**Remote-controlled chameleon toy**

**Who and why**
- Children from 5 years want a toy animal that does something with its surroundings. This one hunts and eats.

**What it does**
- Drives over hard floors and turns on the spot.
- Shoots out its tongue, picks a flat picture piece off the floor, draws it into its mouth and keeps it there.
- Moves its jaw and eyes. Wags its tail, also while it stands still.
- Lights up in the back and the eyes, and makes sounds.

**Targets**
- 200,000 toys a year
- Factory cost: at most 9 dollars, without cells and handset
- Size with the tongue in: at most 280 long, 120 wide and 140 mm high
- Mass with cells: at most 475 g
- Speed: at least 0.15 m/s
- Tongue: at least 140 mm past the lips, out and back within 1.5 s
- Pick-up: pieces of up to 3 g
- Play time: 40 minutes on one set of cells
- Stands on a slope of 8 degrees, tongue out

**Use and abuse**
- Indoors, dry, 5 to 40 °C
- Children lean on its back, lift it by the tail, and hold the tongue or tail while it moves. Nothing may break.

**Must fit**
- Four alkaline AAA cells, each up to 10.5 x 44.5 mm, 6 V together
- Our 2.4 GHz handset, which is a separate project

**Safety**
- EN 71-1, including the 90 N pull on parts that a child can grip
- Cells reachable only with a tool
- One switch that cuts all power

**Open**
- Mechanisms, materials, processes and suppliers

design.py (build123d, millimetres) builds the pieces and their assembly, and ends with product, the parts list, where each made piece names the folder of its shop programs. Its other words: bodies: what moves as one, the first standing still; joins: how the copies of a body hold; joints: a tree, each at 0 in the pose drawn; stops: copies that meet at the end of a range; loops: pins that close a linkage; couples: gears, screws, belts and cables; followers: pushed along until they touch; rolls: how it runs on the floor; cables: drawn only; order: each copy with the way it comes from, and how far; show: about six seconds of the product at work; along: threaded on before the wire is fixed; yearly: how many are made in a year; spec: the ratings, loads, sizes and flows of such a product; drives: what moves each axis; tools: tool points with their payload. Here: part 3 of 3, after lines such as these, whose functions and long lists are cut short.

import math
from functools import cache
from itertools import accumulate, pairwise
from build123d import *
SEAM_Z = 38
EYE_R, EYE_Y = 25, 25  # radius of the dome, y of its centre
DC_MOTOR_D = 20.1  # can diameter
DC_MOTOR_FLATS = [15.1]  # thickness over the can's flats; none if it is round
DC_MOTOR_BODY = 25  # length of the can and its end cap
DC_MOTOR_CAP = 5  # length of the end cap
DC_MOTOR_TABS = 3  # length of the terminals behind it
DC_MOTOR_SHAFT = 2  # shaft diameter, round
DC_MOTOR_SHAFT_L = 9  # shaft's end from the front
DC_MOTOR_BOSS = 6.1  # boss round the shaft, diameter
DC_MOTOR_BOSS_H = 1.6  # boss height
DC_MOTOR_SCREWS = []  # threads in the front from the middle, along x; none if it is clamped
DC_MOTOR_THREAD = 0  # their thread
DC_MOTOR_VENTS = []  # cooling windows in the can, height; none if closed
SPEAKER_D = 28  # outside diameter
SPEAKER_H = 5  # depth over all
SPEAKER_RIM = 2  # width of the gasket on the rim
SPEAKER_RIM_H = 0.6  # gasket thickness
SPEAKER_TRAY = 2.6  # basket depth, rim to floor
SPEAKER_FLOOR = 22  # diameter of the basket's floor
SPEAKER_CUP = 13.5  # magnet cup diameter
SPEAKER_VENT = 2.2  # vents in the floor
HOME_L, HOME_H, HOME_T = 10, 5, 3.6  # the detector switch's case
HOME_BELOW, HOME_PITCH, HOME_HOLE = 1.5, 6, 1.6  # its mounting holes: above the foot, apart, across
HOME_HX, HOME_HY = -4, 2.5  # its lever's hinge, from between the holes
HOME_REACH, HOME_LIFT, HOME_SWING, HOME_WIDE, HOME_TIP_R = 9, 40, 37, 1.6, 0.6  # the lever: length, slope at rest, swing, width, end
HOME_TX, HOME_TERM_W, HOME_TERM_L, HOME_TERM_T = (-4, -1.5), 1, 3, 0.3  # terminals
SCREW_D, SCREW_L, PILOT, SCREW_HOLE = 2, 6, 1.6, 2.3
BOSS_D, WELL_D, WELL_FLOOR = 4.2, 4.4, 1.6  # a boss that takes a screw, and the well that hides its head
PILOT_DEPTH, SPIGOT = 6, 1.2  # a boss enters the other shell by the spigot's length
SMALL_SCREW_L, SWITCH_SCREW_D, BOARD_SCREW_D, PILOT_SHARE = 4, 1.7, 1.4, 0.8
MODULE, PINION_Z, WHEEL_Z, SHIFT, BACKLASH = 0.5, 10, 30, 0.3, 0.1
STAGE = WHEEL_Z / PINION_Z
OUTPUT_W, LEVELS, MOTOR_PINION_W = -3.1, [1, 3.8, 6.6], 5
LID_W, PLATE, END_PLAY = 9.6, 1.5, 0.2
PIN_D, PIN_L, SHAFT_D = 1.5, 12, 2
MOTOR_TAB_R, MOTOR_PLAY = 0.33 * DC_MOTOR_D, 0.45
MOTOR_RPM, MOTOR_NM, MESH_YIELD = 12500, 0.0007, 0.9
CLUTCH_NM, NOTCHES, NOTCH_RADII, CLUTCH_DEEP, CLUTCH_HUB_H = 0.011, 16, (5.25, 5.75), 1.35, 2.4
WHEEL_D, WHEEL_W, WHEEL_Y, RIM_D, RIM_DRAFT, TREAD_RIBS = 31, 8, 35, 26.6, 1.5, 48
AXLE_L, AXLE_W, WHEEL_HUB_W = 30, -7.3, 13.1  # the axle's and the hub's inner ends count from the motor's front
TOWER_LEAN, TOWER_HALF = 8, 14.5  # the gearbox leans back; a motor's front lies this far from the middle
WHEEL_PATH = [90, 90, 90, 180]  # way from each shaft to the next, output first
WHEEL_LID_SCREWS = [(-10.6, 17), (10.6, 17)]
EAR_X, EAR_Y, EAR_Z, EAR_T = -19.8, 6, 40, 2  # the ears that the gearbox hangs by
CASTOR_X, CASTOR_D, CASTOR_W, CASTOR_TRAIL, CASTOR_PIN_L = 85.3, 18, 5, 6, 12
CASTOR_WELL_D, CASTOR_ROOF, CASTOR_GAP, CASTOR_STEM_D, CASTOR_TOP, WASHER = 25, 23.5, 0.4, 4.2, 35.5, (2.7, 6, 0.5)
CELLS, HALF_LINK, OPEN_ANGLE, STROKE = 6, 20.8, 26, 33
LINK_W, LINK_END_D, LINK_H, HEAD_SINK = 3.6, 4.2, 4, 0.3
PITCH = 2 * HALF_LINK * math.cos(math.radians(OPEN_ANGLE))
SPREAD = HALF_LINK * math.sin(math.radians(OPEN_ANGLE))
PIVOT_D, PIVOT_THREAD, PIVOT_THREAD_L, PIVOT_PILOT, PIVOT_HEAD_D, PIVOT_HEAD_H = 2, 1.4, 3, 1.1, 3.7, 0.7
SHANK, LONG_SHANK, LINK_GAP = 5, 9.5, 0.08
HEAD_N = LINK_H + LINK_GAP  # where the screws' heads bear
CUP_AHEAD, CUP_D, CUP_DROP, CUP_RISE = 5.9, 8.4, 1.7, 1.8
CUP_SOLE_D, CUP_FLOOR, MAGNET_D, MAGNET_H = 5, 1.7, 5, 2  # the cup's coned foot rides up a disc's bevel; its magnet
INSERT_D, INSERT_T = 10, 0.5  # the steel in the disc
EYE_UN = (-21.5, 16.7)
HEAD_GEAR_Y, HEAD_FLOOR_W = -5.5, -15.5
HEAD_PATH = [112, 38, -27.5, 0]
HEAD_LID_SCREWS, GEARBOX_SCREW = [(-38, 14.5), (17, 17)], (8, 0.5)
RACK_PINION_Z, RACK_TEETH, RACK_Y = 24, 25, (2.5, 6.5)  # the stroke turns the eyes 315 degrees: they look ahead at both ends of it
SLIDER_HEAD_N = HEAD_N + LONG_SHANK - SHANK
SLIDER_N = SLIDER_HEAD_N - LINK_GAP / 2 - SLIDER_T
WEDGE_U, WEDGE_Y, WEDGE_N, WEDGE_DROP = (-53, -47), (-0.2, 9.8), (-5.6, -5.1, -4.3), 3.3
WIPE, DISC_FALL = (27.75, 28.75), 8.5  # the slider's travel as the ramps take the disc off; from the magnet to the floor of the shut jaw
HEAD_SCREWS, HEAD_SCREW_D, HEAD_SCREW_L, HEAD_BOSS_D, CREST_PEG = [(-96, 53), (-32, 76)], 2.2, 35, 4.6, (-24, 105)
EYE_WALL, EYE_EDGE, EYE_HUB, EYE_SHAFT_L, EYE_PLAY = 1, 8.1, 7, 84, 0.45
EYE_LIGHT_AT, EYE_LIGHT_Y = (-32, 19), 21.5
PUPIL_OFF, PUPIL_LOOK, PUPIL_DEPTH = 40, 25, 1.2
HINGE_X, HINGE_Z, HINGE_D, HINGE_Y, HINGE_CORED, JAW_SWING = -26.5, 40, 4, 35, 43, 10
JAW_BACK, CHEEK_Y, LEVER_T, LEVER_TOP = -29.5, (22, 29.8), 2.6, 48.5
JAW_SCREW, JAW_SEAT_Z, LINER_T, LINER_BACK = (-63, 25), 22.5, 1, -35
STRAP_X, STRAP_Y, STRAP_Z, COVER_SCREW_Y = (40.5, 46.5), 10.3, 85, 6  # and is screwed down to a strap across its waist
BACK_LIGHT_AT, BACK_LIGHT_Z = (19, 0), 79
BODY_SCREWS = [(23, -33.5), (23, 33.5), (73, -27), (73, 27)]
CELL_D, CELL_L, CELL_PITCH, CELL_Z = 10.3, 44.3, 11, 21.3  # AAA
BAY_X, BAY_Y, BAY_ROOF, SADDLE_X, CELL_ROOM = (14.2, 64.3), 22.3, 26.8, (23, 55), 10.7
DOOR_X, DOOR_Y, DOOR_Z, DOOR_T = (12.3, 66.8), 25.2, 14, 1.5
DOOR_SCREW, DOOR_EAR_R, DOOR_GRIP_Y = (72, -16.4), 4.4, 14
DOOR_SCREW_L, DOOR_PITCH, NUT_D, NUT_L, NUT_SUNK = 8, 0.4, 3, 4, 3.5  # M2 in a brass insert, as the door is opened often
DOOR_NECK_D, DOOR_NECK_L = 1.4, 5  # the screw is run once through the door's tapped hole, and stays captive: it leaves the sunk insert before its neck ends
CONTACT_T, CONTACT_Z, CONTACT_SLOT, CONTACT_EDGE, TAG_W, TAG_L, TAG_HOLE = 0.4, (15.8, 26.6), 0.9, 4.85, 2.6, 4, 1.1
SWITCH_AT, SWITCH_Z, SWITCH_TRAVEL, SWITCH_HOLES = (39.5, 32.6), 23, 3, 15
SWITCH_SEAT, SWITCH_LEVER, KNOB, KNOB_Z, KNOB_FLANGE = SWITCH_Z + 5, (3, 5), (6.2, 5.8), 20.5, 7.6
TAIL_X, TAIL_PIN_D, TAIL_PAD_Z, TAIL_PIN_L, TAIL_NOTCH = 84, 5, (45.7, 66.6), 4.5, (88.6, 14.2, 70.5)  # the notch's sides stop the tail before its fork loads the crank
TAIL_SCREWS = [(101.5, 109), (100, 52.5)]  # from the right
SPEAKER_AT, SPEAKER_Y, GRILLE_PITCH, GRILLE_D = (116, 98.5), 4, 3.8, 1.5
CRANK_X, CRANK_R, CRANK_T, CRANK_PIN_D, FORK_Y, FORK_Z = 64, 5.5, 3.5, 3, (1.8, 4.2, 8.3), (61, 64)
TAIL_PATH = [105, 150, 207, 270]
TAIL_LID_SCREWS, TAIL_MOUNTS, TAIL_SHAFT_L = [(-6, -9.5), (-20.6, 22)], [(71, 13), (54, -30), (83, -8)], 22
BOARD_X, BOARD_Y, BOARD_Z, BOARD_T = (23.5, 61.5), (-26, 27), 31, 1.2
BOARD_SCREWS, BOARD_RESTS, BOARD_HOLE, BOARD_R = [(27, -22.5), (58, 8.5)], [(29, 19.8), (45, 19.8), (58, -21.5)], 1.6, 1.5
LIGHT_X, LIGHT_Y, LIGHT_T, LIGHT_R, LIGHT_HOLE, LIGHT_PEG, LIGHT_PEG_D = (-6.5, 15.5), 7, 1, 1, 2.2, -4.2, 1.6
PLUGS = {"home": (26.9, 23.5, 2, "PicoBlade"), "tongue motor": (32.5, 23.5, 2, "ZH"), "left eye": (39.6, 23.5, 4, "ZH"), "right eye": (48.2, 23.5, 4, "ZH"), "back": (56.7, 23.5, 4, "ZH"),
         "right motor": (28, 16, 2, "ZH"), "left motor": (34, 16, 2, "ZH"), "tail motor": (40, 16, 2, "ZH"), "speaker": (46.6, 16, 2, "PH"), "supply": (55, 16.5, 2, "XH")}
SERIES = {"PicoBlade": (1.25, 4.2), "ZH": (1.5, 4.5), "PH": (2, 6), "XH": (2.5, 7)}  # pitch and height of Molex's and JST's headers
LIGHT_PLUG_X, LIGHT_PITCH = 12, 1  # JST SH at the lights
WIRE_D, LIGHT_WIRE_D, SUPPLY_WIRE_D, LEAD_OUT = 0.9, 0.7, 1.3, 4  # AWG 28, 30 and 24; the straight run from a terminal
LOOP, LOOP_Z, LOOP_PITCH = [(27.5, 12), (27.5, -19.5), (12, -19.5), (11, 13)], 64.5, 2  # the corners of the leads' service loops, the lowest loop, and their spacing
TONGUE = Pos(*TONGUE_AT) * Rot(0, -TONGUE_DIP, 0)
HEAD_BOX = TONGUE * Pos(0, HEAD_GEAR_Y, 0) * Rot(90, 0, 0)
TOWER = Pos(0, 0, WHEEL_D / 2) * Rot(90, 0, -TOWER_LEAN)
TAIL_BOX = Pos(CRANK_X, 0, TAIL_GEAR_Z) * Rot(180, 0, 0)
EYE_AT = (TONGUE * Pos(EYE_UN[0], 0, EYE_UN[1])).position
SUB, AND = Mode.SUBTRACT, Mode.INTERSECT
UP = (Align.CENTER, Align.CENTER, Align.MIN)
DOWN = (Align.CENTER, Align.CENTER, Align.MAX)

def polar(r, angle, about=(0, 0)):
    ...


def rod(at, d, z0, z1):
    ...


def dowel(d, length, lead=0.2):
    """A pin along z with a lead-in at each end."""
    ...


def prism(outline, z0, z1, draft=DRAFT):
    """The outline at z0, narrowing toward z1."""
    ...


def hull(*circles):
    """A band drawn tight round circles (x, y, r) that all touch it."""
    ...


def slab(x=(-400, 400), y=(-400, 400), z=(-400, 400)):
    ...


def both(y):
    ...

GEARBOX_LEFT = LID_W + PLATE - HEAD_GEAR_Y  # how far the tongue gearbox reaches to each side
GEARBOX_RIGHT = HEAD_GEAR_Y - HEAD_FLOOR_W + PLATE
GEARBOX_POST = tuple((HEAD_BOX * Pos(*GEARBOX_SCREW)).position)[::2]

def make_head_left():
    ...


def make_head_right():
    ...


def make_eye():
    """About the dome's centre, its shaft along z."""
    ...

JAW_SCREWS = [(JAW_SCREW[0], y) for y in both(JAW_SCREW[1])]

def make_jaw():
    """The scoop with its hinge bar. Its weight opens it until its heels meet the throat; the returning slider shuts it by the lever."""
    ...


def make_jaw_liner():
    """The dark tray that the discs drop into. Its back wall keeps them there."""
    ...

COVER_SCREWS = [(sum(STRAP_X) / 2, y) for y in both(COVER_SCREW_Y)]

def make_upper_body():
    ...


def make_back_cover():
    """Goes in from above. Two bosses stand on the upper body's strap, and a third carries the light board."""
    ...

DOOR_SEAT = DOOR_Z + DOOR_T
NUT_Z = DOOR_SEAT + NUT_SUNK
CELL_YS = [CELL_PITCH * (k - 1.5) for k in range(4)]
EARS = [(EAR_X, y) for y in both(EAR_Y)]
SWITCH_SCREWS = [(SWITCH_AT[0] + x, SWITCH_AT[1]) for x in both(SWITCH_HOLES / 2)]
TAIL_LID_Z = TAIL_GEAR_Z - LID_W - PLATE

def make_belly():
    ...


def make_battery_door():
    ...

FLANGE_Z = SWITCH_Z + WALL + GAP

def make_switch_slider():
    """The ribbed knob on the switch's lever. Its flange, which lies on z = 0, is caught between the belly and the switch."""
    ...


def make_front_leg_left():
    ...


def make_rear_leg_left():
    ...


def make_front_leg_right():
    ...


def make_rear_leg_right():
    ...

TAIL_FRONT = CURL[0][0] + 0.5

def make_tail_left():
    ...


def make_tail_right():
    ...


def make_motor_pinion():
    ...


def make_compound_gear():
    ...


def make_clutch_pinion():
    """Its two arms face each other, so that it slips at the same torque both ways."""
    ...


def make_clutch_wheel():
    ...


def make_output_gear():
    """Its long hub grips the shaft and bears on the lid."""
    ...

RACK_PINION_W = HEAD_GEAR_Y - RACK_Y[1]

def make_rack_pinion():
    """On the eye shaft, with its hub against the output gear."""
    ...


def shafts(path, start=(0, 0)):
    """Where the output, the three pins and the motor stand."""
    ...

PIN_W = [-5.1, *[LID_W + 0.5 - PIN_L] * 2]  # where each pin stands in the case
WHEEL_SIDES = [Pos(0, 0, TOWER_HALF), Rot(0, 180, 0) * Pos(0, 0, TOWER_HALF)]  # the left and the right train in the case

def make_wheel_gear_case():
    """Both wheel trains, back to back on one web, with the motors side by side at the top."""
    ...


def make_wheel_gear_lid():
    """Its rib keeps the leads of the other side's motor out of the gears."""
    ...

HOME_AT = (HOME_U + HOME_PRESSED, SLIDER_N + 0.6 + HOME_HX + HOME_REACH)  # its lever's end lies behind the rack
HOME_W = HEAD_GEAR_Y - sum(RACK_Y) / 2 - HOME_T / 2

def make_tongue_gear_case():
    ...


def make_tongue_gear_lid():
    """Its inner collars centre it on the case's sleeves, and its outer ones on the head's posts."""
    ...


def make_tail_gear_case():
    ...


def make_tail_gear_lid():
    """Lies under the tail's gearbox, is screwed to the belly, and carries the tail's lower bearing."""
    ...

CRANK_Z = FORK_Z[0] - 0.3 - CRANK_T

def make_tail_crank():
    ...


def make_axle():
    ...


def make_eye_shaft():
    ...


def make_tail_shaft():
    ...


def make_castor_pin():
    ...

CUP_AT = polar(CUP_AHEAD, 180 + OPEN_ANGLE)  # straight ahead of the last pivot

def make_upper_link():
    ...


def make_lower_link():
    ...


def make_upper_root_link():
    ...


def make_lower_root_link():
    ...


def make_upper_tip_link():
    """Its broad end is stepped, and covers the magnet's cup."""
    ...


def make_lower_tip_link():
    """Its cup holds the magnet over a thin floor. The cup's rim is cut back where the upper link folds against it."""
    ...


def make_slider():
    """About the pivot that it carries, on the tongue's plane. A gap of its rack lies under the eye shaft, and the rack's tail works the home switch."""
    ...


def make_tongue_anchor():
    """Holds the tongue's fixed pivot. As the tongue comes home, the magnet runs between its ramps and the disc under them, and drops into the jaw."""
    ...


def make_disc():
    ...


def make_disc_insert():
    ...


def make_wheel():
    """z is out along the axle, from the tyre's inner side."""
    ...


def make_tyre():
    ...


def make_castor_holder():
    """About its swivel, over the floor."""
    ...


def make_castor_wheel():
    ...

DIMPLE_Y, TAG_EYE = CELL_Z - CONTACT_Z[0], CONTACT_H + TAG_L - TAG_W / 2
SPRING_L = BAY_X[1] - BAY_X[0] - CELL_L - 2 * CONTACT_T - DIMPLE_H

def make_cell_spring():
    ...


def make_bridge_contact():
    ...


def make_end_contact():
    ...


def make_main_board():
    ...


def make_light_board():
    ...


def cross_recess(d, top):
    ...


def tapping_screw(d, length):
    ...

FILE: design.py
def pivot_screw(shank):
    with BuildPart() as screw:
        Cylinder(PIVOT_D / 2, shank, align=DOWN)
        Cylinder(PIVOT_THREAD / 2, shank + PIVOT_THREAD_L, align=DOWN)
        chamfer(screw.edges().group_by(Axis.Z)[0], 0.35)
        Cylinder(PIVOT_HEAD_D / 2, PIVOT_HEAD_H, align=UP)
        fillet(screw.edges().group_by(Axis.Z)[-1], 0.4)
        add(cross_recess(PIVOT_D, PIVOT_HEAD_H + 0.1), mode=SUB)
    return screw.part


def make_door_screw():
    with BuildPart() as screw:
        Cylinder(SCREW_D, 0.8 * SCREW_D, align=UP)
        chamfer(screw.edges().group_by(Axis.Z)[-1], 0.8)
        add(cross_recess(SCREW_D, 0.8 * SCREW_D), mode=SUB)
        Cylinder(DOOR_NECK_D / 2, DOOR_NECK_L, align=DOWN)
        add(rod((0, 0), SCREW_D, -DOOR_SCREW_L, -DOOR_NECK_L))
        chamfer(screw.edges().group_by(Axis.Z)[0], 0.24)
    return screw.part


def make_door_insert():
    with BuildPart() as insert:
        Cylinder(NUT_D / 2, NUT_L, align=DOWN)
        Cylinder(SCREW_D / 2, NUT_L, align=DOWN, mode=SUB)
    return insert.part


def make_washer():
    with BuildPart() as washer:
        Cylinder(WASHER[1] / 2, WASHER[2], align=UP)
        Cylinder(WASHER[0] / 2, WASHER[2], align=UP, mode=SUB)
    return washer.part


def make_cell():
    with BuildPart() as cell:
        Cylinder(CELL_D / 2, CELL_L - 1.2, align=UP)
        chamfer(cell.edges().filter_by(GeomType.CIRCLE), 0.4)
        Cylinder(1.85, CELL_L, align=UP)
    return cell.part


def make_switch():
    """A slide switch with two ears, its lever pointing down."""
    with BuildPart() as switch:
        Box(19.5, 5.8, 0.5, align=UP)
        Box(10.6, 5.8, 5, align=UP)
        with Locations([(x, 0, 5) for x in (-3, 0, 3)]):
            Box(0.4, 1.6, 2.5, align=UP)  # terminals
        with Locations([(x, 0, 0) for x in both(SWITCH_HOLES / 2)]):
            Cylinder(1, 0.5, align=UP, mode=SUB)
        Box(SWITCH_LEVER[0] + SWITCH_TRAVEL, SWITCH_LEVER[0] + 0.1, 2.05, align=UP, mode=SUB)
    return switch.part


def make_switch_lever():
    with BuildPart() as lever:
        add(slab(*[both(SWITCH_LEVER[0] / 2)] * 2, (-SWITCH_LEVER[1], 2)))
    return lever.part


def dc_motor_helper(width, top, length):
    with BuildSketch(Plane.XY.offset(top)) as outline:
        Circle(width / 2)
        for flats in DC_MOTOR_FLATS:
            Rectangle(width + 1, flats + width - DC_MOTOR_D, mode=Mode.INTERSECT)
    return extrude(outline.sketch, -length)

def make_dc_motor_motor():
    top = Align.CENTER, Align.CENTER, Align.MAX
    with BuildPart() as motor:
        add(dc_motor_helper(DC_MOTOR_D, 0, DC_MOTOR_BODY - DC_MOTOR_CAP))
        fillet(motor.faces().sort_by(Axis.Z)[-1].edges(), 0.9)  # the can is drawn from sheet
        add(dc_motor_helper(DC_MOTOR_D - 1, DC_MOTOR_CAP - DC_MOTOR_BODY, DC_MOTOR_CAP))  # plastic end cap
        Cylinder(DC_MOTOR_BOSS / 2, DC_MOTOR_BOSS_H, align=(Align.CENTER, Align.CENTER, Align.MIN))
        Cylinder(DC_MOTOR_SHAFT / 2 + 0.02, 2 * DC_MOTOR_BOSS_H + 2, mode=Mode.SUBTRACT)
        with Locations((0, 0, -DC_MOTOR_BODY)):
            Cylinder(DC_MOTOR_BOSS / 2, DC_MOTOR_TABS / 2, align=top)  # rear bearing
        with Locations((-DC_MOTOR_D * 0.33, 0, -DC_MOTOR_BODY), (DC_MOTOR_D * 0.33, 0, -DC_MOTOR_BODY)):
            Box(0.4, DC_MOTOR_D * 0.1, DC_MOTOR_TABS, align=top)  # terminals
        for x in DC_MOTOR_SCREWS:
            with Locations((x, 0, 0)):
                Cylinder(DC_MOTOR_THREAD / 2, 6, mode=Mode.SUBTRACT)
        for high in DC_MOTOR_VENTS:
            with Locations((0, DC_MOTOR_D / 2, -high), (0, -DC_MOTOR_D / 2, -high)):
                Box(DC_MOTOR_D * 0.35, 4, high, mode=Mode.SUBTRACT)
    return motor.part


def make_dc_motor_shaft():
    with BuildPart() as shaft:
        with Locations((0, 0, -DC_MOTOR_BOSS_H - 0.9)):
            Cylinder(DC_MOTOR_SHAFT / 2, DC_MOTOR_SHAFT_L + DC_MOTOR_BOSS_H + 0.9, align=(Align.CENTER, Align.CENTER, Align.MIN))
        chamfer(shaft.edges().group_by(Axis.Z)[-1], 0.2)
    return shaft.part


def make_speaker_basket():
    a, b, g = SPEAKER_D / 2 - SPEAKER_RIM - 0.8, SPEAKER_FLOOR / 2, -SPEAKER_RIM_H
    with BuildPart() as basket:
        with BuildSketch(Plane.XZ):  # 0.5 mm sheet, pressed to a tray with a flat rim
            with BuildLine():
                Polyline((0, -SPEAKER_TRAY), (b, -SPEAKER_TRAY), (a, g), (SPEAKER_D / 2, g), (SPEAKER_D / 2, g - 0.5), (a + 0.5, g - 0.5), (b + 0.4, -SPEAKER_TRAY - 0.5), (0, -SPEAKER_TRAY - 0.5), close=True)
            make_face()
        revolve(axis=Axis.Z)
        with PolarLocations((SPEAKER_CUP + SPEAKER_FLOOR) / 4, 6):
            Cylinder(SPEAKER_VENT / 2, 100, mode=Mode.SUBTRACT)
        with Locations((0, 0, -SPEAKER_H)):
            Cylinder(SPEAKER_CUP / 2, SPEAKER_H - SPEAKER_TRAY, align=(Align.CENTER, Align.CENTER, Align.MIN))  # the magnet in its cup
        fillet(basket.edges().group_by(Axis.Z)[0], 0.5)
    return basket.part


def make_speaker_cone():
    a, g, c = SPEAKER_D / 2 - SPEAKER_RIM, -SPEAKER_RIM_H, SPEAKER_CUP * 0.36
    roll, low = 0.07 * SPEAKER_D, -SPEAKER_TRAY + 0.6
    with BuildPart() as cone:
        with BuildSketch(Plane.XZ):  # rim, roll, cone and dome: one curve drawn twice, 0.25 mm apart
            with BuildLine():
                for up in (0, 0.25):
                    Line((a - 0.02, g + up), (a - 0.8, g + up))
                    ThreePointArc((a - 0.8, g + up), (a - 0.8 - roll / 2, g + up + 0.1 * roll), (a - 0.8 - roll, g + up))
                    Line((a - 0.8 - roll, g + up), (c, low + up))
                    ThreePointArc((c, low + up), (c / 2, low + up + 0.19 * c), (0, low + up + 0.25 * c))
                Line((a - 0.02, g), (a - 0.02, g + 0.25))
                Line((0, low + 0.25 * c), (0, low + 0.25 * c + 0.25))
            make_face()
        revolve(axis=Axis.Z)
    return cone.part


def make_speaker_gasket():
    with BuildPart() as gasket:
        Cylinder(SPEAKER_D / 2, SPEAKER_RIM_H, align=(Align.CENTER, Align.CENTER, Align.MAX))
        Cylinder(SPEAKER_D / 2 - SPEAKER_RIM, SPEAKER_RIM_H, align=(Align.CENTER, Align.CENTER, Align.MAX), mode=Mode.SUBTRACT)
    return gasket.part


def make_speaker_terminals():
    wide = (SPEAKER_FLOOR - SPEAKER_CUP) / 2 - 0.6
    with BuildPart() as terminals:
        with Locations((0, -(SPEAKER_FLOOR + SPEAKER_CUP) / 4, -SPEAKER_TRAY - 0.5)):
            Box(SPEAKER_CUP * 0.38, wide, 0.6, align=(Align.CENTER, Align.CENTER, Align.MAX))
        with Locations((-SPEAKER_CUP * 0.1, -(SPEAKER_FLOOR + SPEAKER_CUP) / 4, -SPEAKER_TRAY - 1.1), (SPEAKER_CUP * 0.1, -(SPEAKER_FLOOR + SPEAKER_CUP) / 4, -SPEAKER_TRAY - 1.1)):
            Cylinder(min(wide, SPEAKER_CUP * 0.2) * 0.4, 0.2, align=(Align.CENTER, Align.CENTER, Align.MAX))  # solder
    return terminals.part


def make_home_case():
    """A detector switch: its contacts close early in the lever's swing and slide on, so it can be overrun."""
    with BuildPart() as case:
        with Locations((0, HOME_H / 2 - HOME_BELOW, 0)):
            Box(HOME_L, HOME_H, HOME_T, align=UP)
        with Locations([(x, 0, 0) for x in both(HOME_PITCH / 2)]):
            Cylinder(HOME_HOLE / 2, HOME_T, align=UP, mode=SUB)
        slot = hull((HOME_HX, HOME_HY, HOME_TIP_R + 0.05), (HOME_L, HOME_HY, 1), (0, HOME_L, 1))
        add(prism(slot, (HOME_T - HOME_WIDE) / 2 - 0.05, (HOME_T + HOME_WIDE) / 2 + 0.05, 0), mode=SUB)
        add(rod((HOME_HX, HOME_HY), 0.7, 0, HOME_T), mode=SUB)
        with Locations([(x, -HOME_BELOW - HOME_TERM_L / 2, HOME_T / 2) for x in HOME_TX]):
            Box(HOME_TERM_T, HOME_TERM_L, HOME_TERM_W)  # terminals
    return case.part


def make_home_lever():
    hinge = (HOME_HX, HOME_HY)
    with BuildPart() as lever:
        add(prism(hull((*hinge, HOME_TIP_R), (*polar(HOME_REACH, HOME_LIFT, hinge), HOME_TIP_R)), (HOME_T - HOME_WIDE) / 2, (HOME_T + HOME_WIDE) / 2, 0))
        add(rod(hinge, 0.6, 0, HOME_T))  # pivot
    return lever.part


# ---------------------------------------------------------------- where everything stands

def meshed(path, output_turn):
    """How each shaft of a train is turned so that its teeth lie in the gaps of the one before."""
    return list(accumulate(path, lambda turn, way: way + 180 - (180 - (way - turn) * WHEEL_Z) / PINION_Z, initial=output_turn))


# name: frame, path, where the output stands, how it is turned
TRAINS = {"left wheel": (TOWER * WHEEL_SIDES[0], WHEEL_PATH, (0, 0), 0), "right wheel": (TOWER * WHEEL_SIDES[1], WHEEL_PATH, (0, 0), 0),
          "eyes": (HEAD_BOX, HEAD_PATH, EYE_UN, -90), "tail crank": (TAIL_BOX, TAIL_PATH, (0, 0), 0)}


def on_shaft(train, k, w, turned=True):
    frame, path, start, turn = TRAINS[train]
    return frame * Pos(*shafts(path, start)[k], w) * Rot(0, 0, meshed(path, turn)[k] if turned else path[3] + 90)


def on_tongue(cells, side=0, n=0, turn=0):
    """A place on the open tongue, so many cells out from its fixed pivot."""
    return TONGUE * Pos(-cells * PITCH, side * SPREAD, n) * Rot(0, 0, turn)


def upper(cells):
    return on_tongue(cells, 0, LINK_GAP / 2, OPEN_ANGLE)


def lower(cells):
    return on_tongue(cells, 0, -LINK_H, -OPEN_ANGLE)


def from_below(at, z):
    return Pos(*at, z) * Rot(180, 0, 0)


def from_right(at, y):
    return Pos(at[0], y, at[1]) * Rot(-90, 0, 0)


def on_bay_wall(end, y):
    return Location(Plane((BAY_X[end], y, CONTACT_Z[0]), x_dir=(0, 1 - 2 * end, 0), z_dir=(1 - 2 * end, 0, 0)))


CROSSINGS = range(1, CELLS)
PIVOTS = [*((k, 0) for k in range(2, CELLS + 1)), *((k + 0.5, side) for k in range(CELLS) for side in both(1))]
CUP = lower(CELLS) * Pos(*CUP_AT, -CUP_DROP)
WHEELS = [on_shaft(t, 0, WHEEL_Y - WHEEL_W / 2 - TOWER_HALF) for t in ("left wheel", "right wheel")]
EYES = [Pos(EYE_AT) * Pos(0, -EYE_Y, 0) * Rot(90, 0, 180 + PUPIL_LOOK), Pos(EYE_AT) * Pos(0, EYE_Y, 0) * Rot(-90, 0, 180 - PUPIL_LOOK)]
LIGHTS = [HEAD_BOX * Pos(*EYE_LIGHT_AT, EYE_LIGHT_Y + HEAD_GEAR_Y) * Rot(0, 0, 90), HEAD_BOX * Pos(*EYE_LIGHT_AT, HEAD_GEAR_Y - EYE_LIGHT_Y) * Rot(0, 0, 90) * Rot(180, 0, 0),
          Pos(*BACK_LIGHT_AT, BACK_LIGHT_Z) * Rot(0, 0, 90)]
HOME = HEAD_BOX * Pos(*HOME_AT, HOME_W + HOME_T) * Rot(0, 0, 90) * Rot(0, 180, 0)
CASTOR_AXLE = Pos(CASTOR_X + CASTOR_TRAIL, 0, CASTOR_D / 2) * Rot(90, 0, 0)
SWITCH = Pos(*SWITCH_AT, SWITCH_SEAT)
SWITCH_ON = SWITCH * Pos(-SWITCH_TRAVEL / 2, 0, 0)
SPEAKER = Pos(SPEAKER_AT[0], -SPEAKER_Y, SPEAKER_AT[1]) * Rot(90, 0, 0)
CELL_SPRINGS = [on_bay_wall(1 - k % 2, y) * Pos(0, DIMPLE_Y, CONTACT_T) for k, y in enumerate(CELL_YS)]  # in series, plus at the back on the right
LID_TOP = LID_W + PLATE
SCREWS = {
    "left lid": [TRAINS["left wheel"][0] * Pos(*at, LID_TOP) for at in WHEEL_LID_SCREWS],
    "right lid": [TRAINS["right wheel"][0] * Pos(*at, LID_TOP) for at in WHEEL_LID_SCREWS],
    "tongue lid": [HEAD_BOX * Pos(*at, LID_TOP) for at in HEAD_LID_SCREWS],
    "tail lid": [TAIL_BOX * Pos(*at, LID_TOP) for at in TAIL_LID_SCREWS],
    "wheel case": [Pos(*at, EAR_Z + EAR_T) for at in EARS],
    "tail case": [Pos(*at, TAIL_LID_Z + PLATE) for at in TAIL_MOUNTS],
    "left light": [LIGHTS[0] * Pos(0, 0, LIGHT_T)],
    "right light": [LIGHTS[1] * Pos(0, 0, LIGHT_T)],
    "back light": [from_below(BACK_LIGHT_AT, BACK_LIGHT_Z)],
    "cover": [from_below(at, STRAP_Z) for at in COVER_SCREWS],
    "body": [from_below(at, SEAM_Z - SPIGOT - WELL_FLOOR) for at in BODY_SCREWS],
    "jaw": [from_below(at, JAW_SEAT_Z) for at in JAW_SCREWS],
    "tail": [from_right(at, SPIGOT + WELL_FLOOR) for at in TAIL_SCREWS],
    "tongue case": [from_right(GEARBOX_POST, PLATE - GEARBOX_LEFT)],
    "castor": [Pos(CASTOR_X, 0, CASTOR_TOP + END_PLAY + WASHER[2])],
}

if __name__ == "__main__":
    eye, wheel, tyre, wheel_lid, axle, light = make_eye(), make_wheel(), make_tyre(), make_wheel_gear_lid(), make_axle(), make_light_board()
    motor, motor_shaft, pinion, compound, output = make_dc_motor_motor(), make_dc_motor_shaft(), make_motor_pinion(), make_compound_gear(), make_output_gear()
    clutch_pinion, clutch_wheel, upper_link, lower_link = make_clutch_pinion(), make_clutch_wheel(), make_upper_link(), make_lower_link()
    cell, spring, bridge, end_contact = make_cell(), make_cell_spring(), make_bridge_contact(), make_end_contact()
    pin, short_pivot, long_pivot = dowel(PIN_D, PIN_L), pivot_screw(SHANK), pivot_screw(LONG_SHANK)
    screw, head_screw = tapping_screw(SCREW_D, SCREW_L), tapping_screw(HEAD_SCREW_D, HEAD_SCREW_L)
    switch_screw, board_screw = tapping_screw(SWITCH_SCREW_D, SMALL_SCREW_L), tapping_screw(BOARD_SCREW_D, SMALL_SCREW_L)
    assembly = Compound(children=[
        make_belly(),  # Belly-1
        make_upper_body(),  # Upper body-1
        make_back_cover(),  # Back cover-1
        make_head_left(),  # Head left-1
        make_head_right(),  # Head right-1
        *[at * eye for at in EYES],  # Eye
        make_jaw(),  # Jaw-1
        make_jaw_liner(),  # Jaw liner-1
        make_front_leg_left(),  # Front leg left-1
        make_front_leg_right(),  # Front leg right-1
        make_rear_leg_left(),  # Rear leg left-1
        make_rear_leg_right(),  # Rear leg right-1
        make_tail_left(),  # Tail left-1
        make_tail_right(),  # Tail right-1
        Pos(0, 0, DOOR_Z) * make_battery_door(),  # Battery door-1
        *[at * wheel for at in WHEELS],  # Wheel
        *[at * tyre for at in WHEELS],  # Tyre
        *[on_shaft(t, 0, AXLE_W) * axle for t in ("left wheel", "right wheel")],  # Axle
        Pos(CASTOR_X, 0, 0) * make_castor_holder(),  # Castor holder-1
        CASTOR_AXLE * make_castor_wheel(),  # Castor wheel-1
        CASTOR_AXLE * Pos(0, 0, -CASTOR_PIN_L / 2) * make_castor_pin(),  # Castor pin-1
        Pos(CASTOR_X, 0, CASTOR_TOP + END_PLAY) * make_washer(),  # Washer-1
        TOWER * make_wheel_gear_case(),  # Wheel gear case-1
        *[TOWER * side * wheel_lid for side in WHEEL_SIDES],  # Wheel gear lid
        HEAD_BOX * make_tongue_gear_case(),  # Tongue gear case-1
        HEAD_BOX * make_tongue_gear_lid(),  # Tongue gear lid-1
        TAIL_BOX * make_tail_gear_case(),  # Tail gear case-1
        TAIL_BOX * make_tail_gear_lid(),  # Tail gear lid-1
        *[on_shaft(t, 4, 0, False) * motor for t in TRAINS],  # Motor
        *[on_shaft(t, 4, 0) * motor_shaft for t in TRAINS],  # Motor shaft
        *[on_shaft(t, 4, MOTOR_PINION_W) * pinion for t in TRAINS],  # Motor pinion
        *[on_shaft(t, k + 1, LEVELS[k]) * compound for t in TRAINS for k in (0, 2)],  # Compound gear
        *[on_shaft(t, 2, LEVELS[1]) * clutch_pinion for t in TRAINS],  # Clutch pinion
        *[on_shaft(t, 2, LEVELS[1]) * clutch_wheel for t in TRAINS],  # Clutch wheel
        *[on_shaft(t, k + 1, w) * pin for t in TRAINS for k, w in enumerate(PIN_W)],  # Gear pin
        *[on_shaft(t, 0, OUTPUT_W) * output for t in TRAINS],  # Output gear
        on_shaft("eyes", 0, RACK_PINION_W) * make_rack_pinion(),  # Rack pinion-1
        on_shaft("eyes", 0, HEAD_GEAR_Y - EYE_SHAFT_L / 2) * make_eye_shaft(),  # Eye shaft-1
        Pos(CRANK_X, 0, CRANK_Z + CRANK_T - TAIL_SHAFT_L) * make_tail_shaft(),  # Tail shaft-1
        Pos(CRANK_X, 0, CRANK_Z) * Rot(0, 0, 180) * make_tail_crank(),  # Tail crank-1
        on_tongue(1) * make_slider(),  # Slider-1
        TONGUE * make_tongue_anchor(),  # Tongue anchor-1
        upper(0) * make_upper_root_link(),  # Upper root link-1
        lower(0) * make_lower_root_link(),  # Lower root link-1
        *[upper(k) * upper_link for k in CROSSINGS],  # Upper link
        *[lower(k) * lower_link for k in CROSSINGS],  # Lower link
        upper(CELLS) * make_upper_tip_link(),  # Upper tip link-1
        lower(CELLS) * make_lower_tip_link(),  # Lower tip link-1
        *[on_tongue(k, side, HEAD_N) * short_pivot for k, side in PIVOTS],  # Pivot screw
        *[at * long_pivot for at in (on_tongue(0, 0, HEAD_N), on_tongue(1, 0, SLIDER_HEAD_N))],  # Long pivot screw
        CUP * Pos(0, 0, CUP_FLOOR) * dowel(MAGNET_D, MAGNET_H),  # Magnet-1
        CUP * make_disc(),  # Disc-1
        CUP * Pos(0, 0, -1 - INSERT_T) * make_disc_insert(),  # Disc insert-1
        HOME * make_home_case(),  # Home switch-1
        HOME * make_home_lever(),  # Home switch lever-1
        SWITCH * make_switch(),  # Power switch-1
        SWITCH_ON * make_switch_lever(),  # Power switch lever-1
        SWITCH_ON * Pos(0, 0, FLANGE_Z - SWITCH_SEAT) * make_switch_slider(),  # Switch slider-1
        *[at * Pos(0, 0, SPRING_L) * cell for at in CELL_SPRINGS],  # Cell
        *[at * spring for at in CELL_SPRINGS],  # Cell spring
        *[on_bay_wall(end, y) * bridge for end, y in ((0, -CELL_PITCH), (0, CELL_PITCH), (1, 0))],  # Bridge contact
        *[on_bay_wall(1, y) * end_contact for y in CELL_YS[::3]],  # End contact
        Pos(0, 0, BOARD_Z) * make_main_board(),  # Main board-1
        *[at * light for at in LIGHTS],  # Light board
        SPEAKER * make_speaker_basket(),  # Speaker basket-1
        SPEAKER * make_speaker_cone(),  # Speaker cone-1
        SPEAKER * make_speaker_gasket(),  # Speaker gasket-1
        SPEAKER * make_speaker_terminals(),  # Speaker terminals-1
        *[at * screw for places in SCREWS.values() for at in places],  # Screw
        *[Pos(*at, SWITCH_SEAT + 0.5) * switch_screw for at in SWITCH_SCREWS],  # Switch screw
        *[Pos(*at, BOARD_Z + BOARD_T) * board_screw for at in BOARD_SCREWS],  # Board screw
        from_below(DOOR_SCREW, NUT_Z) * make_door_insert(),  # Door insert-1
        from_below(DOOR_SCREW, DOOR_Z) * make_door_screw(),  # Door screw-1
        *[from_right(at, GEARBOX_RIGHT + WELL_FLOOR) * head_screw for at in HEAD_SCREWS],  # Head screw
    ])


# ---------------------------------------------------------------- the product

def place(at):
    return list(at.position)


def way(at, local=(0, 0, 1)):
    return [round(v, 6) for v in (at * Pos(*local)).position - at.position]


def hinge(name, on, at, **more):
    return {"name": name, "type": "hinge", "on": on, "moves": name, "at": place(at), "axis": way(at), **more}


def put(copies, toward, travel):
    return {"put": copies, "from": list(toward), "travel": travel}


def numbered(name, first, count=1):
    return [f"{name}-{first + k}" for k in range(count)]


def screws(*uses):
    firsts = dict(zip(SCREWS, accumulate(map(len, SCREWS.values()), initial=1)))
    return [copy for use in uses for copy in numbered("Screw", firsts[use], len(SCREWS[use]))]


def drive_in(use):
    return put(screws(use), way(SCREWS[use][0]), 8)


def made(name, material, finish, **more):
    return {name: {"folder": name.lower().replace(" ", "_"), "material": material, "finish": finish, **more}}


def pivot_entry(shank):
    return {"bought": f"shouldered thread-forming screw {PIVOT_THREAD} x {PIVOT_THREAD_L}, shoulder {PIVOT_D} x {shank}", "material": "steel", "finish": "blackened steel",
            "grams": round(0.1 + 0.025 * shank, 2), "threads": [{"male": True, "d": PIVOT_THREAD, "pitch": -0.45, "from": [0, 0, -shank], "to": [0, 0, -shank - PIVOT_THREAD_L]}]}


WHITE, GREEN, NATURAL = "#f1f1f1 plastic", "#a6cc26 plastic", "#ecebe2 plastic"
MOTOR, SPEAKER_NAME = "small brushed DC motor 130, 6 V, 12500 rpm", "small loudspeaker 28 x 5, 8 ohm, 0.5 W"
HOME_NAME, SWITCH_NAME = "detector switch with lever, SPST normally open, 10 x 5, 5 mm travel, 12 V 50 mA", "slide switch SPDT with ears, 3 A 12 V, 3 mm travel"
FAMILIES = [
    (["Belly", "Upper body", "Head left", "Head right", "Jaw", "Front leg left", "Front leg right", "Rear leg left", "Rear leg right", "Tail left", "Tail right", "Battery door",
      "Castor holder", "Disc"], "ABS", WHITE),
    (["Wheel gear case", "Wheel gear lid", "Tongue gear case", "Tongue gear lid", "Tail gear case", "Tail gear lid"], "ABS", "#8e9092 plastic"),
    (["Jaw liner", "Tongue anchor", "Switch slider"], "ABS", "#343434 plastic"), (["Wheel"], "ABS", "#b4b4b4 plastic"), (["Tyre"], "TPE", "#dcdcdc plastic"),
    (["Back cover"], "PC", "#b5dc50 plastic"), (["Eye"], "PP", "#ececf2 plastic"),  # both diffuse the light behind them
    (["Upper link", "Lower link", "Upper root link", "Lower root link", "Upper tip link", "Lower tip link"], "ABS", GREEN),
    (["Motor pinion", "Compound gear", "Clutch pinion", "Clutch wheel", "Output gear", "Rack pinion", "Tail crank", "Slider", "Castor wheel"], "acetal (POM)", NATURAL),
    (["Axle", "Eye shaft", "Tail shaft", "Castor pin"], "stainless steel 304", "steel"), (["Disc insert"], "galvanised steel DX51D", "zinc steel"),
    (["Bridge contact", "End contact"], "brass C260", "nickel"), (["Cell spring"], "spring steel", "nickel"), (["Main board", "Light board"], "FR4", "green")]
pieces = {name: entry for names, material, finish in FAMILIES for n in names for name, entry in made(n, material, finish).items()}
pieces |= {
    "Motor": {"bought": MOTOR, "material": "steel", "finish": "zinc steel", "grams": 16.6},
    "Motor shaft": {"bought": MOTOR, "material": "steel", "finish": "steel", "grams": 0.27},
    "Home switch": {"bought": HOME_NAME, "material": "pbt", "finish": "black plastic", "grams": 0.27},
    "Home switch lever": {"bought": HOME_NAME, "material": "acetal (POM)", "finish": "white plastic", "grams": 0.03},
    "Power switch": {"bought": SWITCH_NAME, "material": "steel", "finish": "zinc steel", "grams": 0.9},
    "Power switch lever": {"bought": SWITCH_NAME, "material": "PA6", "finish": "black plastic", "grams": 0.1},
    "Speaker basket": {"bought": SPEAKER_NAME, "material": "zinc steel", "finish": "zinc steel", "grams": 5.2},
    "Speaker cone": {"bought": SPEAKER_NAME, "material": "paper or polyester film", "finish": "black", "grams": 0.16, "flexible": True},
    "Speaker gasket": {"bought": SPEAKER_NAME, "material": "grey board", "finish": "grey", "grams": 0.08},
    "Speaker terminals": {"bought": SPEAKER_NAME, "material": "epoxy board with solder pads", "finish": "green", "grams": 0.03},
    "Cell": {"bought": "CELL AAA", "grams": 11.5}, "Magnet": {"bought": f"MAGNET {MAGNET_D}x{MAGNET_H}"},
    "Gear pin": {"bought": f"ISO2338 {PIN_D}x{PIN_L}"}, "Washer": {"bought": "ISO7089 M2.5"},
    "Screw": {"bought": f"TAPPING {SCREW_D}x{SCREW_L}"}, "Head screw": {"bought": f"TAPPING {HEAD_SCREW_D}x{HEAD_SCREW_L}"},
    "Switch screw": {"bought": f"TAPPING {SWITCH_SCREW_D}x{SMALL_SCREW_L}"}, "Board screw": {"bought": f"TAPPING {BOARD_SCREW_D}x{SMALL_SCREW_L}"},
    "Door screw": {"bought": f"captive pan head screw M{SCREW_D} x {DOOR_SCREW_L}, neck {DOOR_NECK_D} x {DOOR_NECK_L}", "material": "steel", "finish": "zinc steel", "grams": 0.2,
                   "threads": [{"male": True, "d": SCREW_D, "pitch": DOOR_PITCH, "from": [0, 0, -DOOR_NECK_L], "to": [0, 0, -DOOR_SCREW_L]}]},
    "Door insert": {"bought": f"INSERT M{SCREW_D}x{NUT_L}"},
    "Pivot screw": pivot_entry(SHANK), "Long pivot screw": pivot_entry(LONG_SHANK)}

ACROSS = Rot(-90, 0, 0)
TAIL_SWING = round(math.degrees(math.asin(CRANK_R / (TAIL_X - CRANK_X))) + 0.1, 1)
SPEAKER_PARTS = [f"Speaker {part}-1" for part in ("basket", "cone", "gasket", "terminals")]
CONTACTS = {"End contact-1": "Cell spring-1", "Bridge contact-1": "Cell spring-2", "Bridge contact-3": "Cell spring-3", "Bridge contact-2": "Cell spring-4"}
bodies = {"body": ["Belly-1"], "left wheel": ["Wheel-1", "Tyre-1", "Axle-1"], "right wheel": ["Wheel-2", "Tyre-2", "Axle-2"],
          "eyes": ["Eye-1", "Eye-2", "Eye shaft-1", "Rack pinion-1"], "tail crank": ["Tail crank-1", "Tail shaft-1"],
          "castor": ["Castor holder-1", "Castor pin-1", "Washer-1", *screws("castor")], "castor wheel": ["Castor wheel-1"], "tongue": ["Slider-1"],
          "jaw": ["Jaw-1", "Jaw liner-1", *screws("jaw")], "tail": ["Tail left-1", "Tail right-1", *SPEAKER_PARTS, *screws("tail")],
          "home lever": ["Home switch lever-1"], "power": ["Power switch lever-1", "Switch slider-1"], "disc": ["Disc-1", "Disc insert-1"]}
joints = [
    {"name": "tongue", "type": "slide", "on": "body", "moves": "tongue", "at": place(on_tongue(1, 0, SLIDER_N)), "axis": way(TONGUE, (1, 0, 0)), "range": [0, STROKE]},
    hinge("jaw", "body", Pos(HINGE_X, 0, HINGE_Z) * ACROSS, range=[0, JAW_SWING + 0.5]),
    hinge("tail", "body", Pos(TAIL_X, 0, TAIL_PAD_Z[0]), range=list(both(TAIL_SWING))),
    hinge("castor", "body", Pos(CASTOR_X, 0, CASTOR_ROOF)), hinge("castor wheel", "castor", CASTOR_AXLE),
    hinge("home lever", "body", HOME * Pos(HOME_HX, HOME_HY, HOME_T / 2) * Rot(180, 0, 0), range=[0, HOME_SWING]),
    {"name": "power", "type": "slide", "on": "body", "moves": "power", "at": place(SWITCH_ON), "axis": [1, 0, 0], "range": [0, SWITCH_TRAVEL],
     "holds_by": ["Power switch lever-1", "Power switch-1"]}]
joins = [["Wheel-1", "Axle-1", "press"], ["Wheel-2", "Axle-2", "press"], ["Tyre-1", "Wheel-1", "press"], ["Tyre-2", "Wheel-2", "press"],
         ["Eye-1", "Eye shaft-1", "press"], ["Eye-2", "Eye shaft-1", "press"], ["Rack pinion-1", "Eye shaft-1", "press"],
         ["Tail crank-1", "Tail shaft-1", "press"], ["Castor pin-1", "Castor holder-1", "press"],
         ["Magnet-1", "Lower tip link-1", "glue"], ["Disc insert-1", "Disc-1", "glue"], ["Speaker gasket-1", "Tail left-1", "glue"],
         ["Door insert-1", "Belly-1", "press"],  # it is melted in hot
         *([spring, contact, "solder"] for contact, spring in CONTACTS.items()),
         *([f"{end} leg {side}-1", "Upper body-1", "glue"] for end in ("Front", "Rear") for side in ("left", "right"))]
couples = [{"follows": "eyes", "drive": "tongue", "ratio": math.degrees(2 / (MODULE * RACK_PINION_Z)), "between": ["Rack pinion-1", "Slider-1"]}]
motor_steps, gear_steps = {}, {}
for n, (train, shaft) in enumerate(zip(TRAINS, ["Axle-1", "Axle-2", "Eye shaft-1", "Tail shaft-1"])):
    names = [train, *(f"{train} gear {k}" for k in (3, 2, 1)), f"{train} rotor"]
    gears = [[f"Output gear-{n + 1}"], [f"Compound gear-{2 * n + 1}"], [f"Clutch pinion-{n + 1}", f"Clutch wheel-{n + 1}"], [f"Compound gear-{2 * n + 2}"], [f"Motor pinion-{n + 1}"]]
    for k, (name, gear) in enumerate(zip(names, gears)):
        bodies.setdefault(name, []).extend(gear)
        joints.append(hinge(name, "body", on_shaft(train, k, 0)))
        if k:
            couples.append({"follows": name, "drive": names[k - 1], "ratio": -STAGE, "between": [gear[0], gears[k - 1][-1]]})
    bodies[names[4]].append(f"Motor shaft-{n + 1}")
    joins += [[*gears[0], shaft, "press"], [*gears[4], f"Motor shaft-{n + 1}", "press"]]
    out = way(TRAINS[train][0])
    motor_steps[train] = [{"group": f"{train} motor", "steps": [{"put": [f"Motor-{n + 1}", f"Motor shaft-{n + 1}"]}, put(gears[4], out, 8)]}, put([f"@{train} motor"], out, 42)]
    on_output = [put(gears[0], out, 50), *([put(["Rack pinion-1"], way(HEAD_BOX, (0, 0, -1)), 50)] if train == "eyes" else [])]
    gear_steps[train] = [
        put(numbered("Gear pin", 3 * n + 1, 3), out, 16),
        {"group": f"{train} output", "steps": [{"put": [shaft]}, *on_output]}, put([f"@{train} output"], out, 62),
        *(put([copy], out, 16) for gear in gears[1:4] for copy in gear)]

# The scissor: each cell hangs on the one behind it, and its crossing closes the loop
UPPERS = ["Upper root link-1", *numbered("Upper link", 1, CELLS - 1), "Upper tip link-1"]
LOWERS = ["Lower root link-1", *numbered("Lower link", 1, CELLS - 1), "Lower tip link-1"]
loops = [{"between": [f"{a} 0", f"{b} 1"], "at": place(on_tongue(0.5, side)), "axis": way(TONGUE)} for a, b, side in (("lower", "upper", 1), ("upper", "lower", -1))]
for k in range(CELLS + 1):
    for layer, other, side, links in (("upper", "lower", 1, UPPERS), ("lower", "upper", -1, LOWERS)):
        bodies[f"{layer} {k}"] = [links[k]]
        joints.append(hinge(f"{layer} {k}", ("body", "tongue")[k], on_tongue(k)) if k < 2 else hinge(f"{layer} {k}", f"{other} {k - 1}", on_tongue(k - 0.5, side)))
    if k > 1:
        loops.append({"between": [f"upper {k}", f"lower {k}"], "at": place(on_tongue(k)), "axis": way(TONGUE)})

for n, (k, side) in enumerate(PIVOTS):
    bodies[f"lower {round(k - side / 2)}"].append(f"Pivot screw-{n + 1}")
bodies["lower 1"].append("Long pivot screw-2")
bodies[f"lower {CELLS}"].append("Magnet-1")
joints.append({"name": "disc", "type": "slide", "on": f"lower {CELLS}", "moves": "disc", "at": place(CUP), "axis": way(TONGUE, (0, 0, -1)), "range": [0, DISC_FALL], "loose": True,
               "holds_by": ["Magnet-1", "Disc insert-1"]})
loops.append({"type": "slot", "between": ["tail", "tail crank"], "at": [CRANK_X - CRANK_R, 0, FORK_Z[0]], "axis": [0, 0, 1], "along": [1, 0, 0]})

ABOVE, BELOW, LEFT, RIGHT = (0, 0, 1), (0, 0, -1), (0, -1, 0), (0, 1, 0)
order = [
    {"put": ["Belly-1"]},
    *(step for (contact, spring), at in zip(CONTACTS.items(), CELL_SPRINGS)
      for step in ({"group": contact, "steps": [{"put": [contact]}, put([spring], way(at), 4)]}, put([f"@{contact}"], BELOW, 20))),
    put(["End contact-2", "Door insert-1"], BELOW, 20),
    put(["Switch slider-1"], ABOVE, 25), put(["Power switch-1", "Power switch lever-1"], ABOVE, 25), put(numbered("Switch screw", 1, 2), ABOVE, 8),
    {"group": "castor", "steps": [{"put": ["Castor holder-1"]}, put(["Castor wheel-1"], BELOW, 20), put(["Castor pin-1"], LEFT, 14)]},
    put(["@castor"], BELOW, 25), put(["Washer-1"], ABOVE, 4), drive_in("castor"),
    put(["Main board-1"], ABOVE, 15), put(numbered("Board screw", 1, 2), ABOVE, 8),
    # Both motors go in with their leads on, while the chamber that each lead comes out in is open and empty
    {"group": "wheel gearbox", "steps": [{"put": ["Wheel gear case-1"]}, *motor_steps["left wheel"], *motor_steps["right wheel"],
                                         *gear_steps["left wheel"], put(["Wheel gear lid-1"], LEFT, 25), drive_in("left lid"),
                                         *gear_steps["right wheel"], put(["Wheel gear lid-2"], RIGHT, 25), drive_in("right lid")]},
    put(["@wheel gearbox"], way(TOWER, (0, 1, 0)), 45), drive_in("wheel case"),
    *(step for n, side in ((1, LEFT), (2, RIGHT)) for step in ({"group": f"wheel {n}", "steps": [{"put": [f"Wheel-{n}"]}, put([f"Tyre-{n}"], side, 12)]}, put([f"@wheel {n}"], side, 22))),
    {"group": "tail gearbox", "steps": [{"put": ["Tail gear case-1"]}, *motor_steps["tail crank"], *gear_steps["tail crank"],
                                        put(["Tail gear lid-1"], BELOW, 16), drive_in("tail lid"), put(["Tail crank-1"], ABOVE, 8)]},
    put(["@tail gearbox"], ABOVE, 20), drive_in("tail case"),
    {"group": "tail", "steps": [{"put": ["Tail left-1"]}, put(SPEAKER_PARTS, RIGHT, 15), put(["Tail right-1"], RIGHT, 20), drive_in("tail")]}, put(["@tail"], ABOVE, 30),
    {"group": "back", "steps": [{"put": ["Upper body-1"]}, put(["Back cover-1"], ABOVE, 40), drive_in("cover"), put(["Light board-3"], BELOW, 50), drive_in("back light"),
                                put(["Front leg left-1", "Rear leg left-1"], LEFT, 14), put(["Front leg right-1", "Rear leg right-1"], RIGHT, 14)]},
    {"group": "scissor", "steps": [{"put": ["Tongue anchor-1"]}, put(LOWERS, way(TONGUE), 10), put(["Magnet-1"], way(TONGUE), 8), put(UPPERS, way(TONGUE), 10),
                                   put([*numbered("Pivot screw", 1, len(PIVOTS)), "Long pivot screw-1"], way(TONGUE), 14), put(["Slider-1"], way(TONGUE), 10),
                                   put(["Long pivot screw-2"], way(TONGUE), 14)]},
    {"group": "tongue gearbox", "steps": [{"put": ["Tongue gear case-1"]}, put(["Home switch-1", "Home switch lever-1"], LEFT, 25), put(["@scissor"], LEFT, 35),
                                          *motor_steps["eyes"], *gear_steps["eyes"], put(["Tongue gear lid-1"], LEFT, 30), drive_in("tongue lid"),
                                          put(["Light board-1"], LEFT, 8), drive_in("left light"), put(["Light board-2"], RIGHT, 8), drive_in("right light"), put(["Eye-1"], LEFT, 15)]},
    {"group": "jaw", "steps": [{"put": ["Jaw-1"]}, put(["Jaw liner-1"], ABOVE, 30), drive_in("jaw")]},
    # The left half of the head lies in a nest, open side up, until it is closed: the gearbox is screwed to it, and the jaw stands on its hinge bar
    {"group": "top", "steps": [{"put": ["Head left-1"]}, put(["@tongue gearbox"], RIGHT, 55), put(screws("tongue case"), RIGHT, 35),
                               {"put": ["@jaw"], "path": [[0, HINGE_Y - CHEEK_Y[1], 0], [0, 0, -35]]}, put(["Eye-2"], RIGHT, 15),
                               {"put": ["@back"], "path": [[0, 3.4, 0], [40, 0, 0]]}, put(["Head right-1"], RIGHT, 55), put(numbered("Head screw", 1, 2), RIGHT, 65)]},
    put(["@top"], ABOVE, 90), drive_in("body"),  # its five leads are plugged into the board's outer row at this height
    put(numbered("Cell", 1, 4), BELOW, 16),
    {"put": ["Battery door-1"], "turn": {"at": [DOOR_X[0], 0, DOOR_SEAT], "axis": [0, 1, 0], "angle": 10}, "from": [0.9, 0, -0.3], "travel": 40}, put(["Door screw-1"], BELOW, 10),
    {"group": "disc", "steps": [{"put": ["Disc-1"]}, put(["Disc insert-1"], way(TONGUE, BELOW), 5)]}, put(["@disc"], way(TONGUE, BELOW), 8)]


def wire(d, colour, *corners):
    """A wire laid from corner to corner in round bends."""
    corners = [Vector(c) for c in corners]
    runs = [b - a for a, b in pairwise(corners)]
    ways = [run.normalized() for run in runs]
    needs = [0, *(math.tan(math.radians(a.get_angle(b)) / 2) for a, b in pairwise(ways)), 0]
    radii = [0.95 * run.length / (a + b) for run, (a, b) in zip(runs, pairwise(needs))]
    cuts = [0, *(need * min(10, *pair) for need, pair in zip(needs[1:], pairwise(radii))), 0]
    stations = [(p, along) for along, (a, b), (before, after) in zip(ways, pairwise(corners), pairwise(cuts)) for p in (a + along * before, b - along * after)]
    carrier = lambda p: "tail" if p.X > TAIL_FRONT and p.Z > TAIL_PAD_Z[0] else "body"
    return {"d": d, "finish": f"{colour} plastic", "through": [[carrier(p), [round(v, 2) for v in p], [round(v, 3) for v in along]] for p, along in stations]}


def harness(plug, d, colours, route, terminals, out):
    """Wires side by side from a plug on the main board to terminals that point along out."""
    x, y, poles, series = PLUGS[plug]
    pitch, high = SERIES[series]
    spine = [Vector(x, y, BOARD_Z + BOARD_T + high), Vector(x, y, route[0]), *map(Vector, route[1:])]
    last = sum(map(Vector, terminals), Vector()) / poles + Vector(out) * LEAD_OUT
    lanes = [Vector(pitch, 0, 0)]
    for a, b, c in zip(spine, spine[1:], [*spine[2:], last]):
        along = ((b - a).normalized() + (c - b).normalized()).normalized()
        lane = lanes[-1] - along * lanes[-1].dot(along)
        lanes.append((Vector(lane.X, lane.Y) if a.Z == b.Z == c.Z else lane).normalized() * 1.4 * d)  # a level run lies flat
    return [wire(d, colour, *(p + lane * (k - (poles - 1) / 2) for p, lane in zip(spine, lanes)), Vector(end) + Vector(out) * (LEAD_OUT + k * d), end)
            for k, (colour, end) in enumerate(zip(colours, terminals))]


def motor_leads(plug, train, route, turn=1):
    at = on_shaft(train, 4, -DC_MOTOR_BODY - DC_MOTOR_TABS, False)
    return harness(plug, WIRE_D, ("red", "black"), route, [place(at * Pos(x, 0, 0)) for x in both(turn * MOTOR_TAB_R)], way(at, BELOW))


def light_leads(plug, at, route, turn=1):
    pins = [place(at * Pos(LIGHT_PLUG_X + 3, turn * LIGHT_PITCH * (k - 1.5), LIGHT_T + 1.5)) for k in range(4)]
    return harness(plug, LIGHT_WIRE_D, ("white", "red", "green", "blue"), route, pins, way(at, (1, 0, 0)))


TAGS = [(BAY_X[1] - CONTACT_T, y, CONTACT_Z[0] + TAG_EYE) for y in (CELL_YS[3], CELL_YS[0])]  # plus, minus
SUPPLY_PITCH, SUPPLY_H = SERIES[PLUGS["supply"][3]]
POLES = [(PLUGS["supply"][0] + x, PLUGS["supply"][1], BOARD_Z + BOARD_T + SUPPLY_H) for x in both(SUPPLY_PITCH / 2)]
SWITCH_TAGS = [place(SWITCH * Pos(x, 0, 7.5)) for x in (0, -SWITCH_TRAVEL)]
above = lambda at, z: (*at[:2], z)


def slack(layer):
    """A service loop, laid flat over the wheel gearbox. It lets the top be held 90 mm over the belly while its leads are plugged."""
    z = LOOP_Z + LOOP_PITCH * layer
    return [z, *((x, y, z) for x, y in LOOP)]


# Rails: 6 V, 1.5 A with everything running, from four AAA cells through the slide switch, plug "supply" and a resettable fuse; 3.3 V, 0.1 A from the board's regulator.
# The slide switch is the stop: it cuts every drive.
# Each motor takes 0.27 A at its rated load, and 0.5 A when its clutch slips.
# Motors: a 1 A bridge each, in two drivers that brake and have their own dead time; plugs "left motor", "right motor", "tail motor" and "tongue motor" (through the neck).
# Home switch: an input of the controller with its pull-up; plug "home" (through the neck). It closes 3 mm before the stop, and opens there on the way out, which is timed from it.
# At both ends the controller brakes, then creeps to the stop at 40% duty: that stalls at 0.35 A, under the clutch's torque.
# Speaker: one transistor; plug "speaker" (through the tail's root, on its axis).
# Lights: 6 V and three transistors, red, green and blue; plugs "back", "left eye" and "right eye" (the last two through the neck).
cables = [
    wire(SUPPLY_WIRE_D, "red", TAGS[0], (69.5, 17, 29.5), (68.5, 27, 33), (60, 32.6, 43), above(SWITCH_TAGS[0], 42), SWITCH_TAGS[0]),
    wire(SUPPLY_WIRE_D, "red", SWITCH_TAGS[1], above(SWITCH_TAGS[1], 46), (52.5, 31, 47), above(POLES[0], 46), POLES[0]),
    wire(SUPPLY_WIRE_D, "black", TAGS[1], (68.4, -16.5, 29.5), (66.9, 12.5, 29.5), (72, 20, 30), (73, 21.5, 45), above(POLES[1], 45), POLES[1]),
    *motor_leads("left motor", "left wheel", [50, (20, 18.5, 61.5), (-6.6, 18.5, 63)], -1),
    *motor_leads("right motor", "right wheel", [47, (27.5, 9, 56), (27, -8, 60), (17.6, -18, 61)]),
    *motor_leads("tail motor", "tail crank", [50, (56, 13.5, 68), (57, 6, 83.5)]),
    *harness("speaker", WIRE_D, ("white", "white"), [50, (72, 19, 53), (77, 1.5, 54.5), (88, 0, 56), (100, 0, 60), (114, 0, 63), (128, 0, 77), (127, 1, 89)],
             [place(SPEAKER * Pos(x, -(SPEAKER_FLOOR + SPEAKER_CUP) / 4, -SPEAKER_TRAY - 1.3)) for x in both(-SPEAKER_CUP / 10)], RIGHT),
    *harness("home", WIRE_D, ("yellow", "yellow"), [*slack(0), (-2, 6, 64.5)],
             [place(HOME * Pos(x, -HOME_BELOW - HOME_TERM_L, HOME_T / 2)) for x in HOME_TX[::-1]], way(TONGUE, (1, 0, 0))),
    *motor_leads("tongue motor", "eyes", [*slack(1), (-19, 19, 66.5), (-36, 26.5, 67)]),
    *light_leads("left eye", LIGHTS[0], [*slack(2), (-3, 12, 68.5), (-8, -17, 68), (-24, -20.5, 66), (-45, -24, 67), (-64, -24, 78)]),
    *light_leads("right eye", LIGHTS[1], [*slack(3), (-9, 13.5, 70.5), (-18, 15, 61.5), (-24, 22, 61), (-42, 30.5, 61), (-64, 29.5, 77)]),
    *light_leads("back", LIGHTS[2], [*slack(4), (12, 21, 75)])]

RATIO = STAGE ** 4
RATED, SPEED = MOTOR_NM * (STAGE * MESH_YIELD) ** 4, 0.8 * 6 * MOTOR_RPM / RATIO
PEAK = CLUTCH_NM * (STAGE * MESH_YIELD) ** 2
RACK_R = MODULE * RACK_PINION_Z / 2000
product = {
    "name": "Remote-control chameleon",
    "yearly": 200000,
    "pieces": pieces,
    "bodies": bodies,
    "joins": joins,
    "joints": joints,
    "loops": loops,
    "couples": couples,
    "followers": [{"joint": "jaw", "between": ["Jaw-1", "Slider-1"], "toward": -1}, {"joint": "home lever", "between": ["Home switch lever-1", "Slider-1"], "toward": -1}],
    "stops": [{"joint": "jaw", "at": 0, "between": ["Jaw-1", "Belly-1"]}, {"joint": "tongue", "at": 0, "between": ["Slider-1", "Tongue gear lid-1"]},
              {"joint": "tongue", "at": STROKE, "between": ["Slider-1", "Tongue gear lid-1"]},
              *({"joint": "tail", "at": end, "between": [f"Tail {side}-1", "Upper body-1"]} for end, side in zip(both(TAIL_SWING), ("left", "right"))),
              *({"joint": "power", "at": end, "between": ["Power switch lever-1", "Power switch-1"]} for end in (0, SWITCH_TRAVEL))],
    "drives": [*({"joint": joint, "by": [f"Motor-{n}", f"Motor shaft-{n}"], "rated": round(RATED, 3), "peak": round(PEAK, 3), "speed": round(SPEED)}
                 for joint, n in (("left wheel", 1), ("right wheel", 2), ("tail crank", 4))),
               {"joint": "tongue", "by": ["Motor-3", "Motor shaft-3"], "rated": round(RATED / RACK_R, 1), "peak": round(PEAK / RACK_R, 1), "speed": round(math.radians(SPEED) * RACK_R * 1000)}],
    "tools": [{"on": "Lower tip link-1", "at": place(CUP), "payload_kg": 0.003}],
    "rolls": {"along": [-1, 0, 0], "wheels": [["left wheel", "Tyre-1"], ["right wheel", "Tyre-2"], ["castor wheel", "Castor wheel-1"]]},
    "cables": cables,
    "order": order,
    "show": [{"light": True, "move": {"tongue": WIPE[0], "tail crank": 540}, "seconds": 1.2}, {"move": {"tongue": WIPE[1], "disc": WEDGE_DROP + 0.1, "tail crank": 600}, "seconds": 0.2},
             {"move": {"tongue": WIPE[1] + 1.5, "tail crank": 660}, "seconds": 0.2}, {"move": {"tongue": STROKE, "disc": DISC_FALL, "tail crank": 720}, "seconds": 0.4},
             {"move": {"roll": 200, "tail crank": 1440}, "seconds": 2}, {"move": {"roll": 0, "tail crank": 2160}, "seconds": 2}],
    "spec": {"grams": 376, "size": [None, 110, 130], "volts": 6, "run_hours": 0.67,
             "work": [{"drive": "tongue", "by": "motor", "out": "jaw", "travel": JAW_SWING, "newtons": 15, "rated": round(RATED / RACK_R, 1)},
                      {"drive": "tail crank", "by": "motor", "out": "tail", "travel": 30, "newtons": 15, "rated": round(1000 * RATED)}]},
}
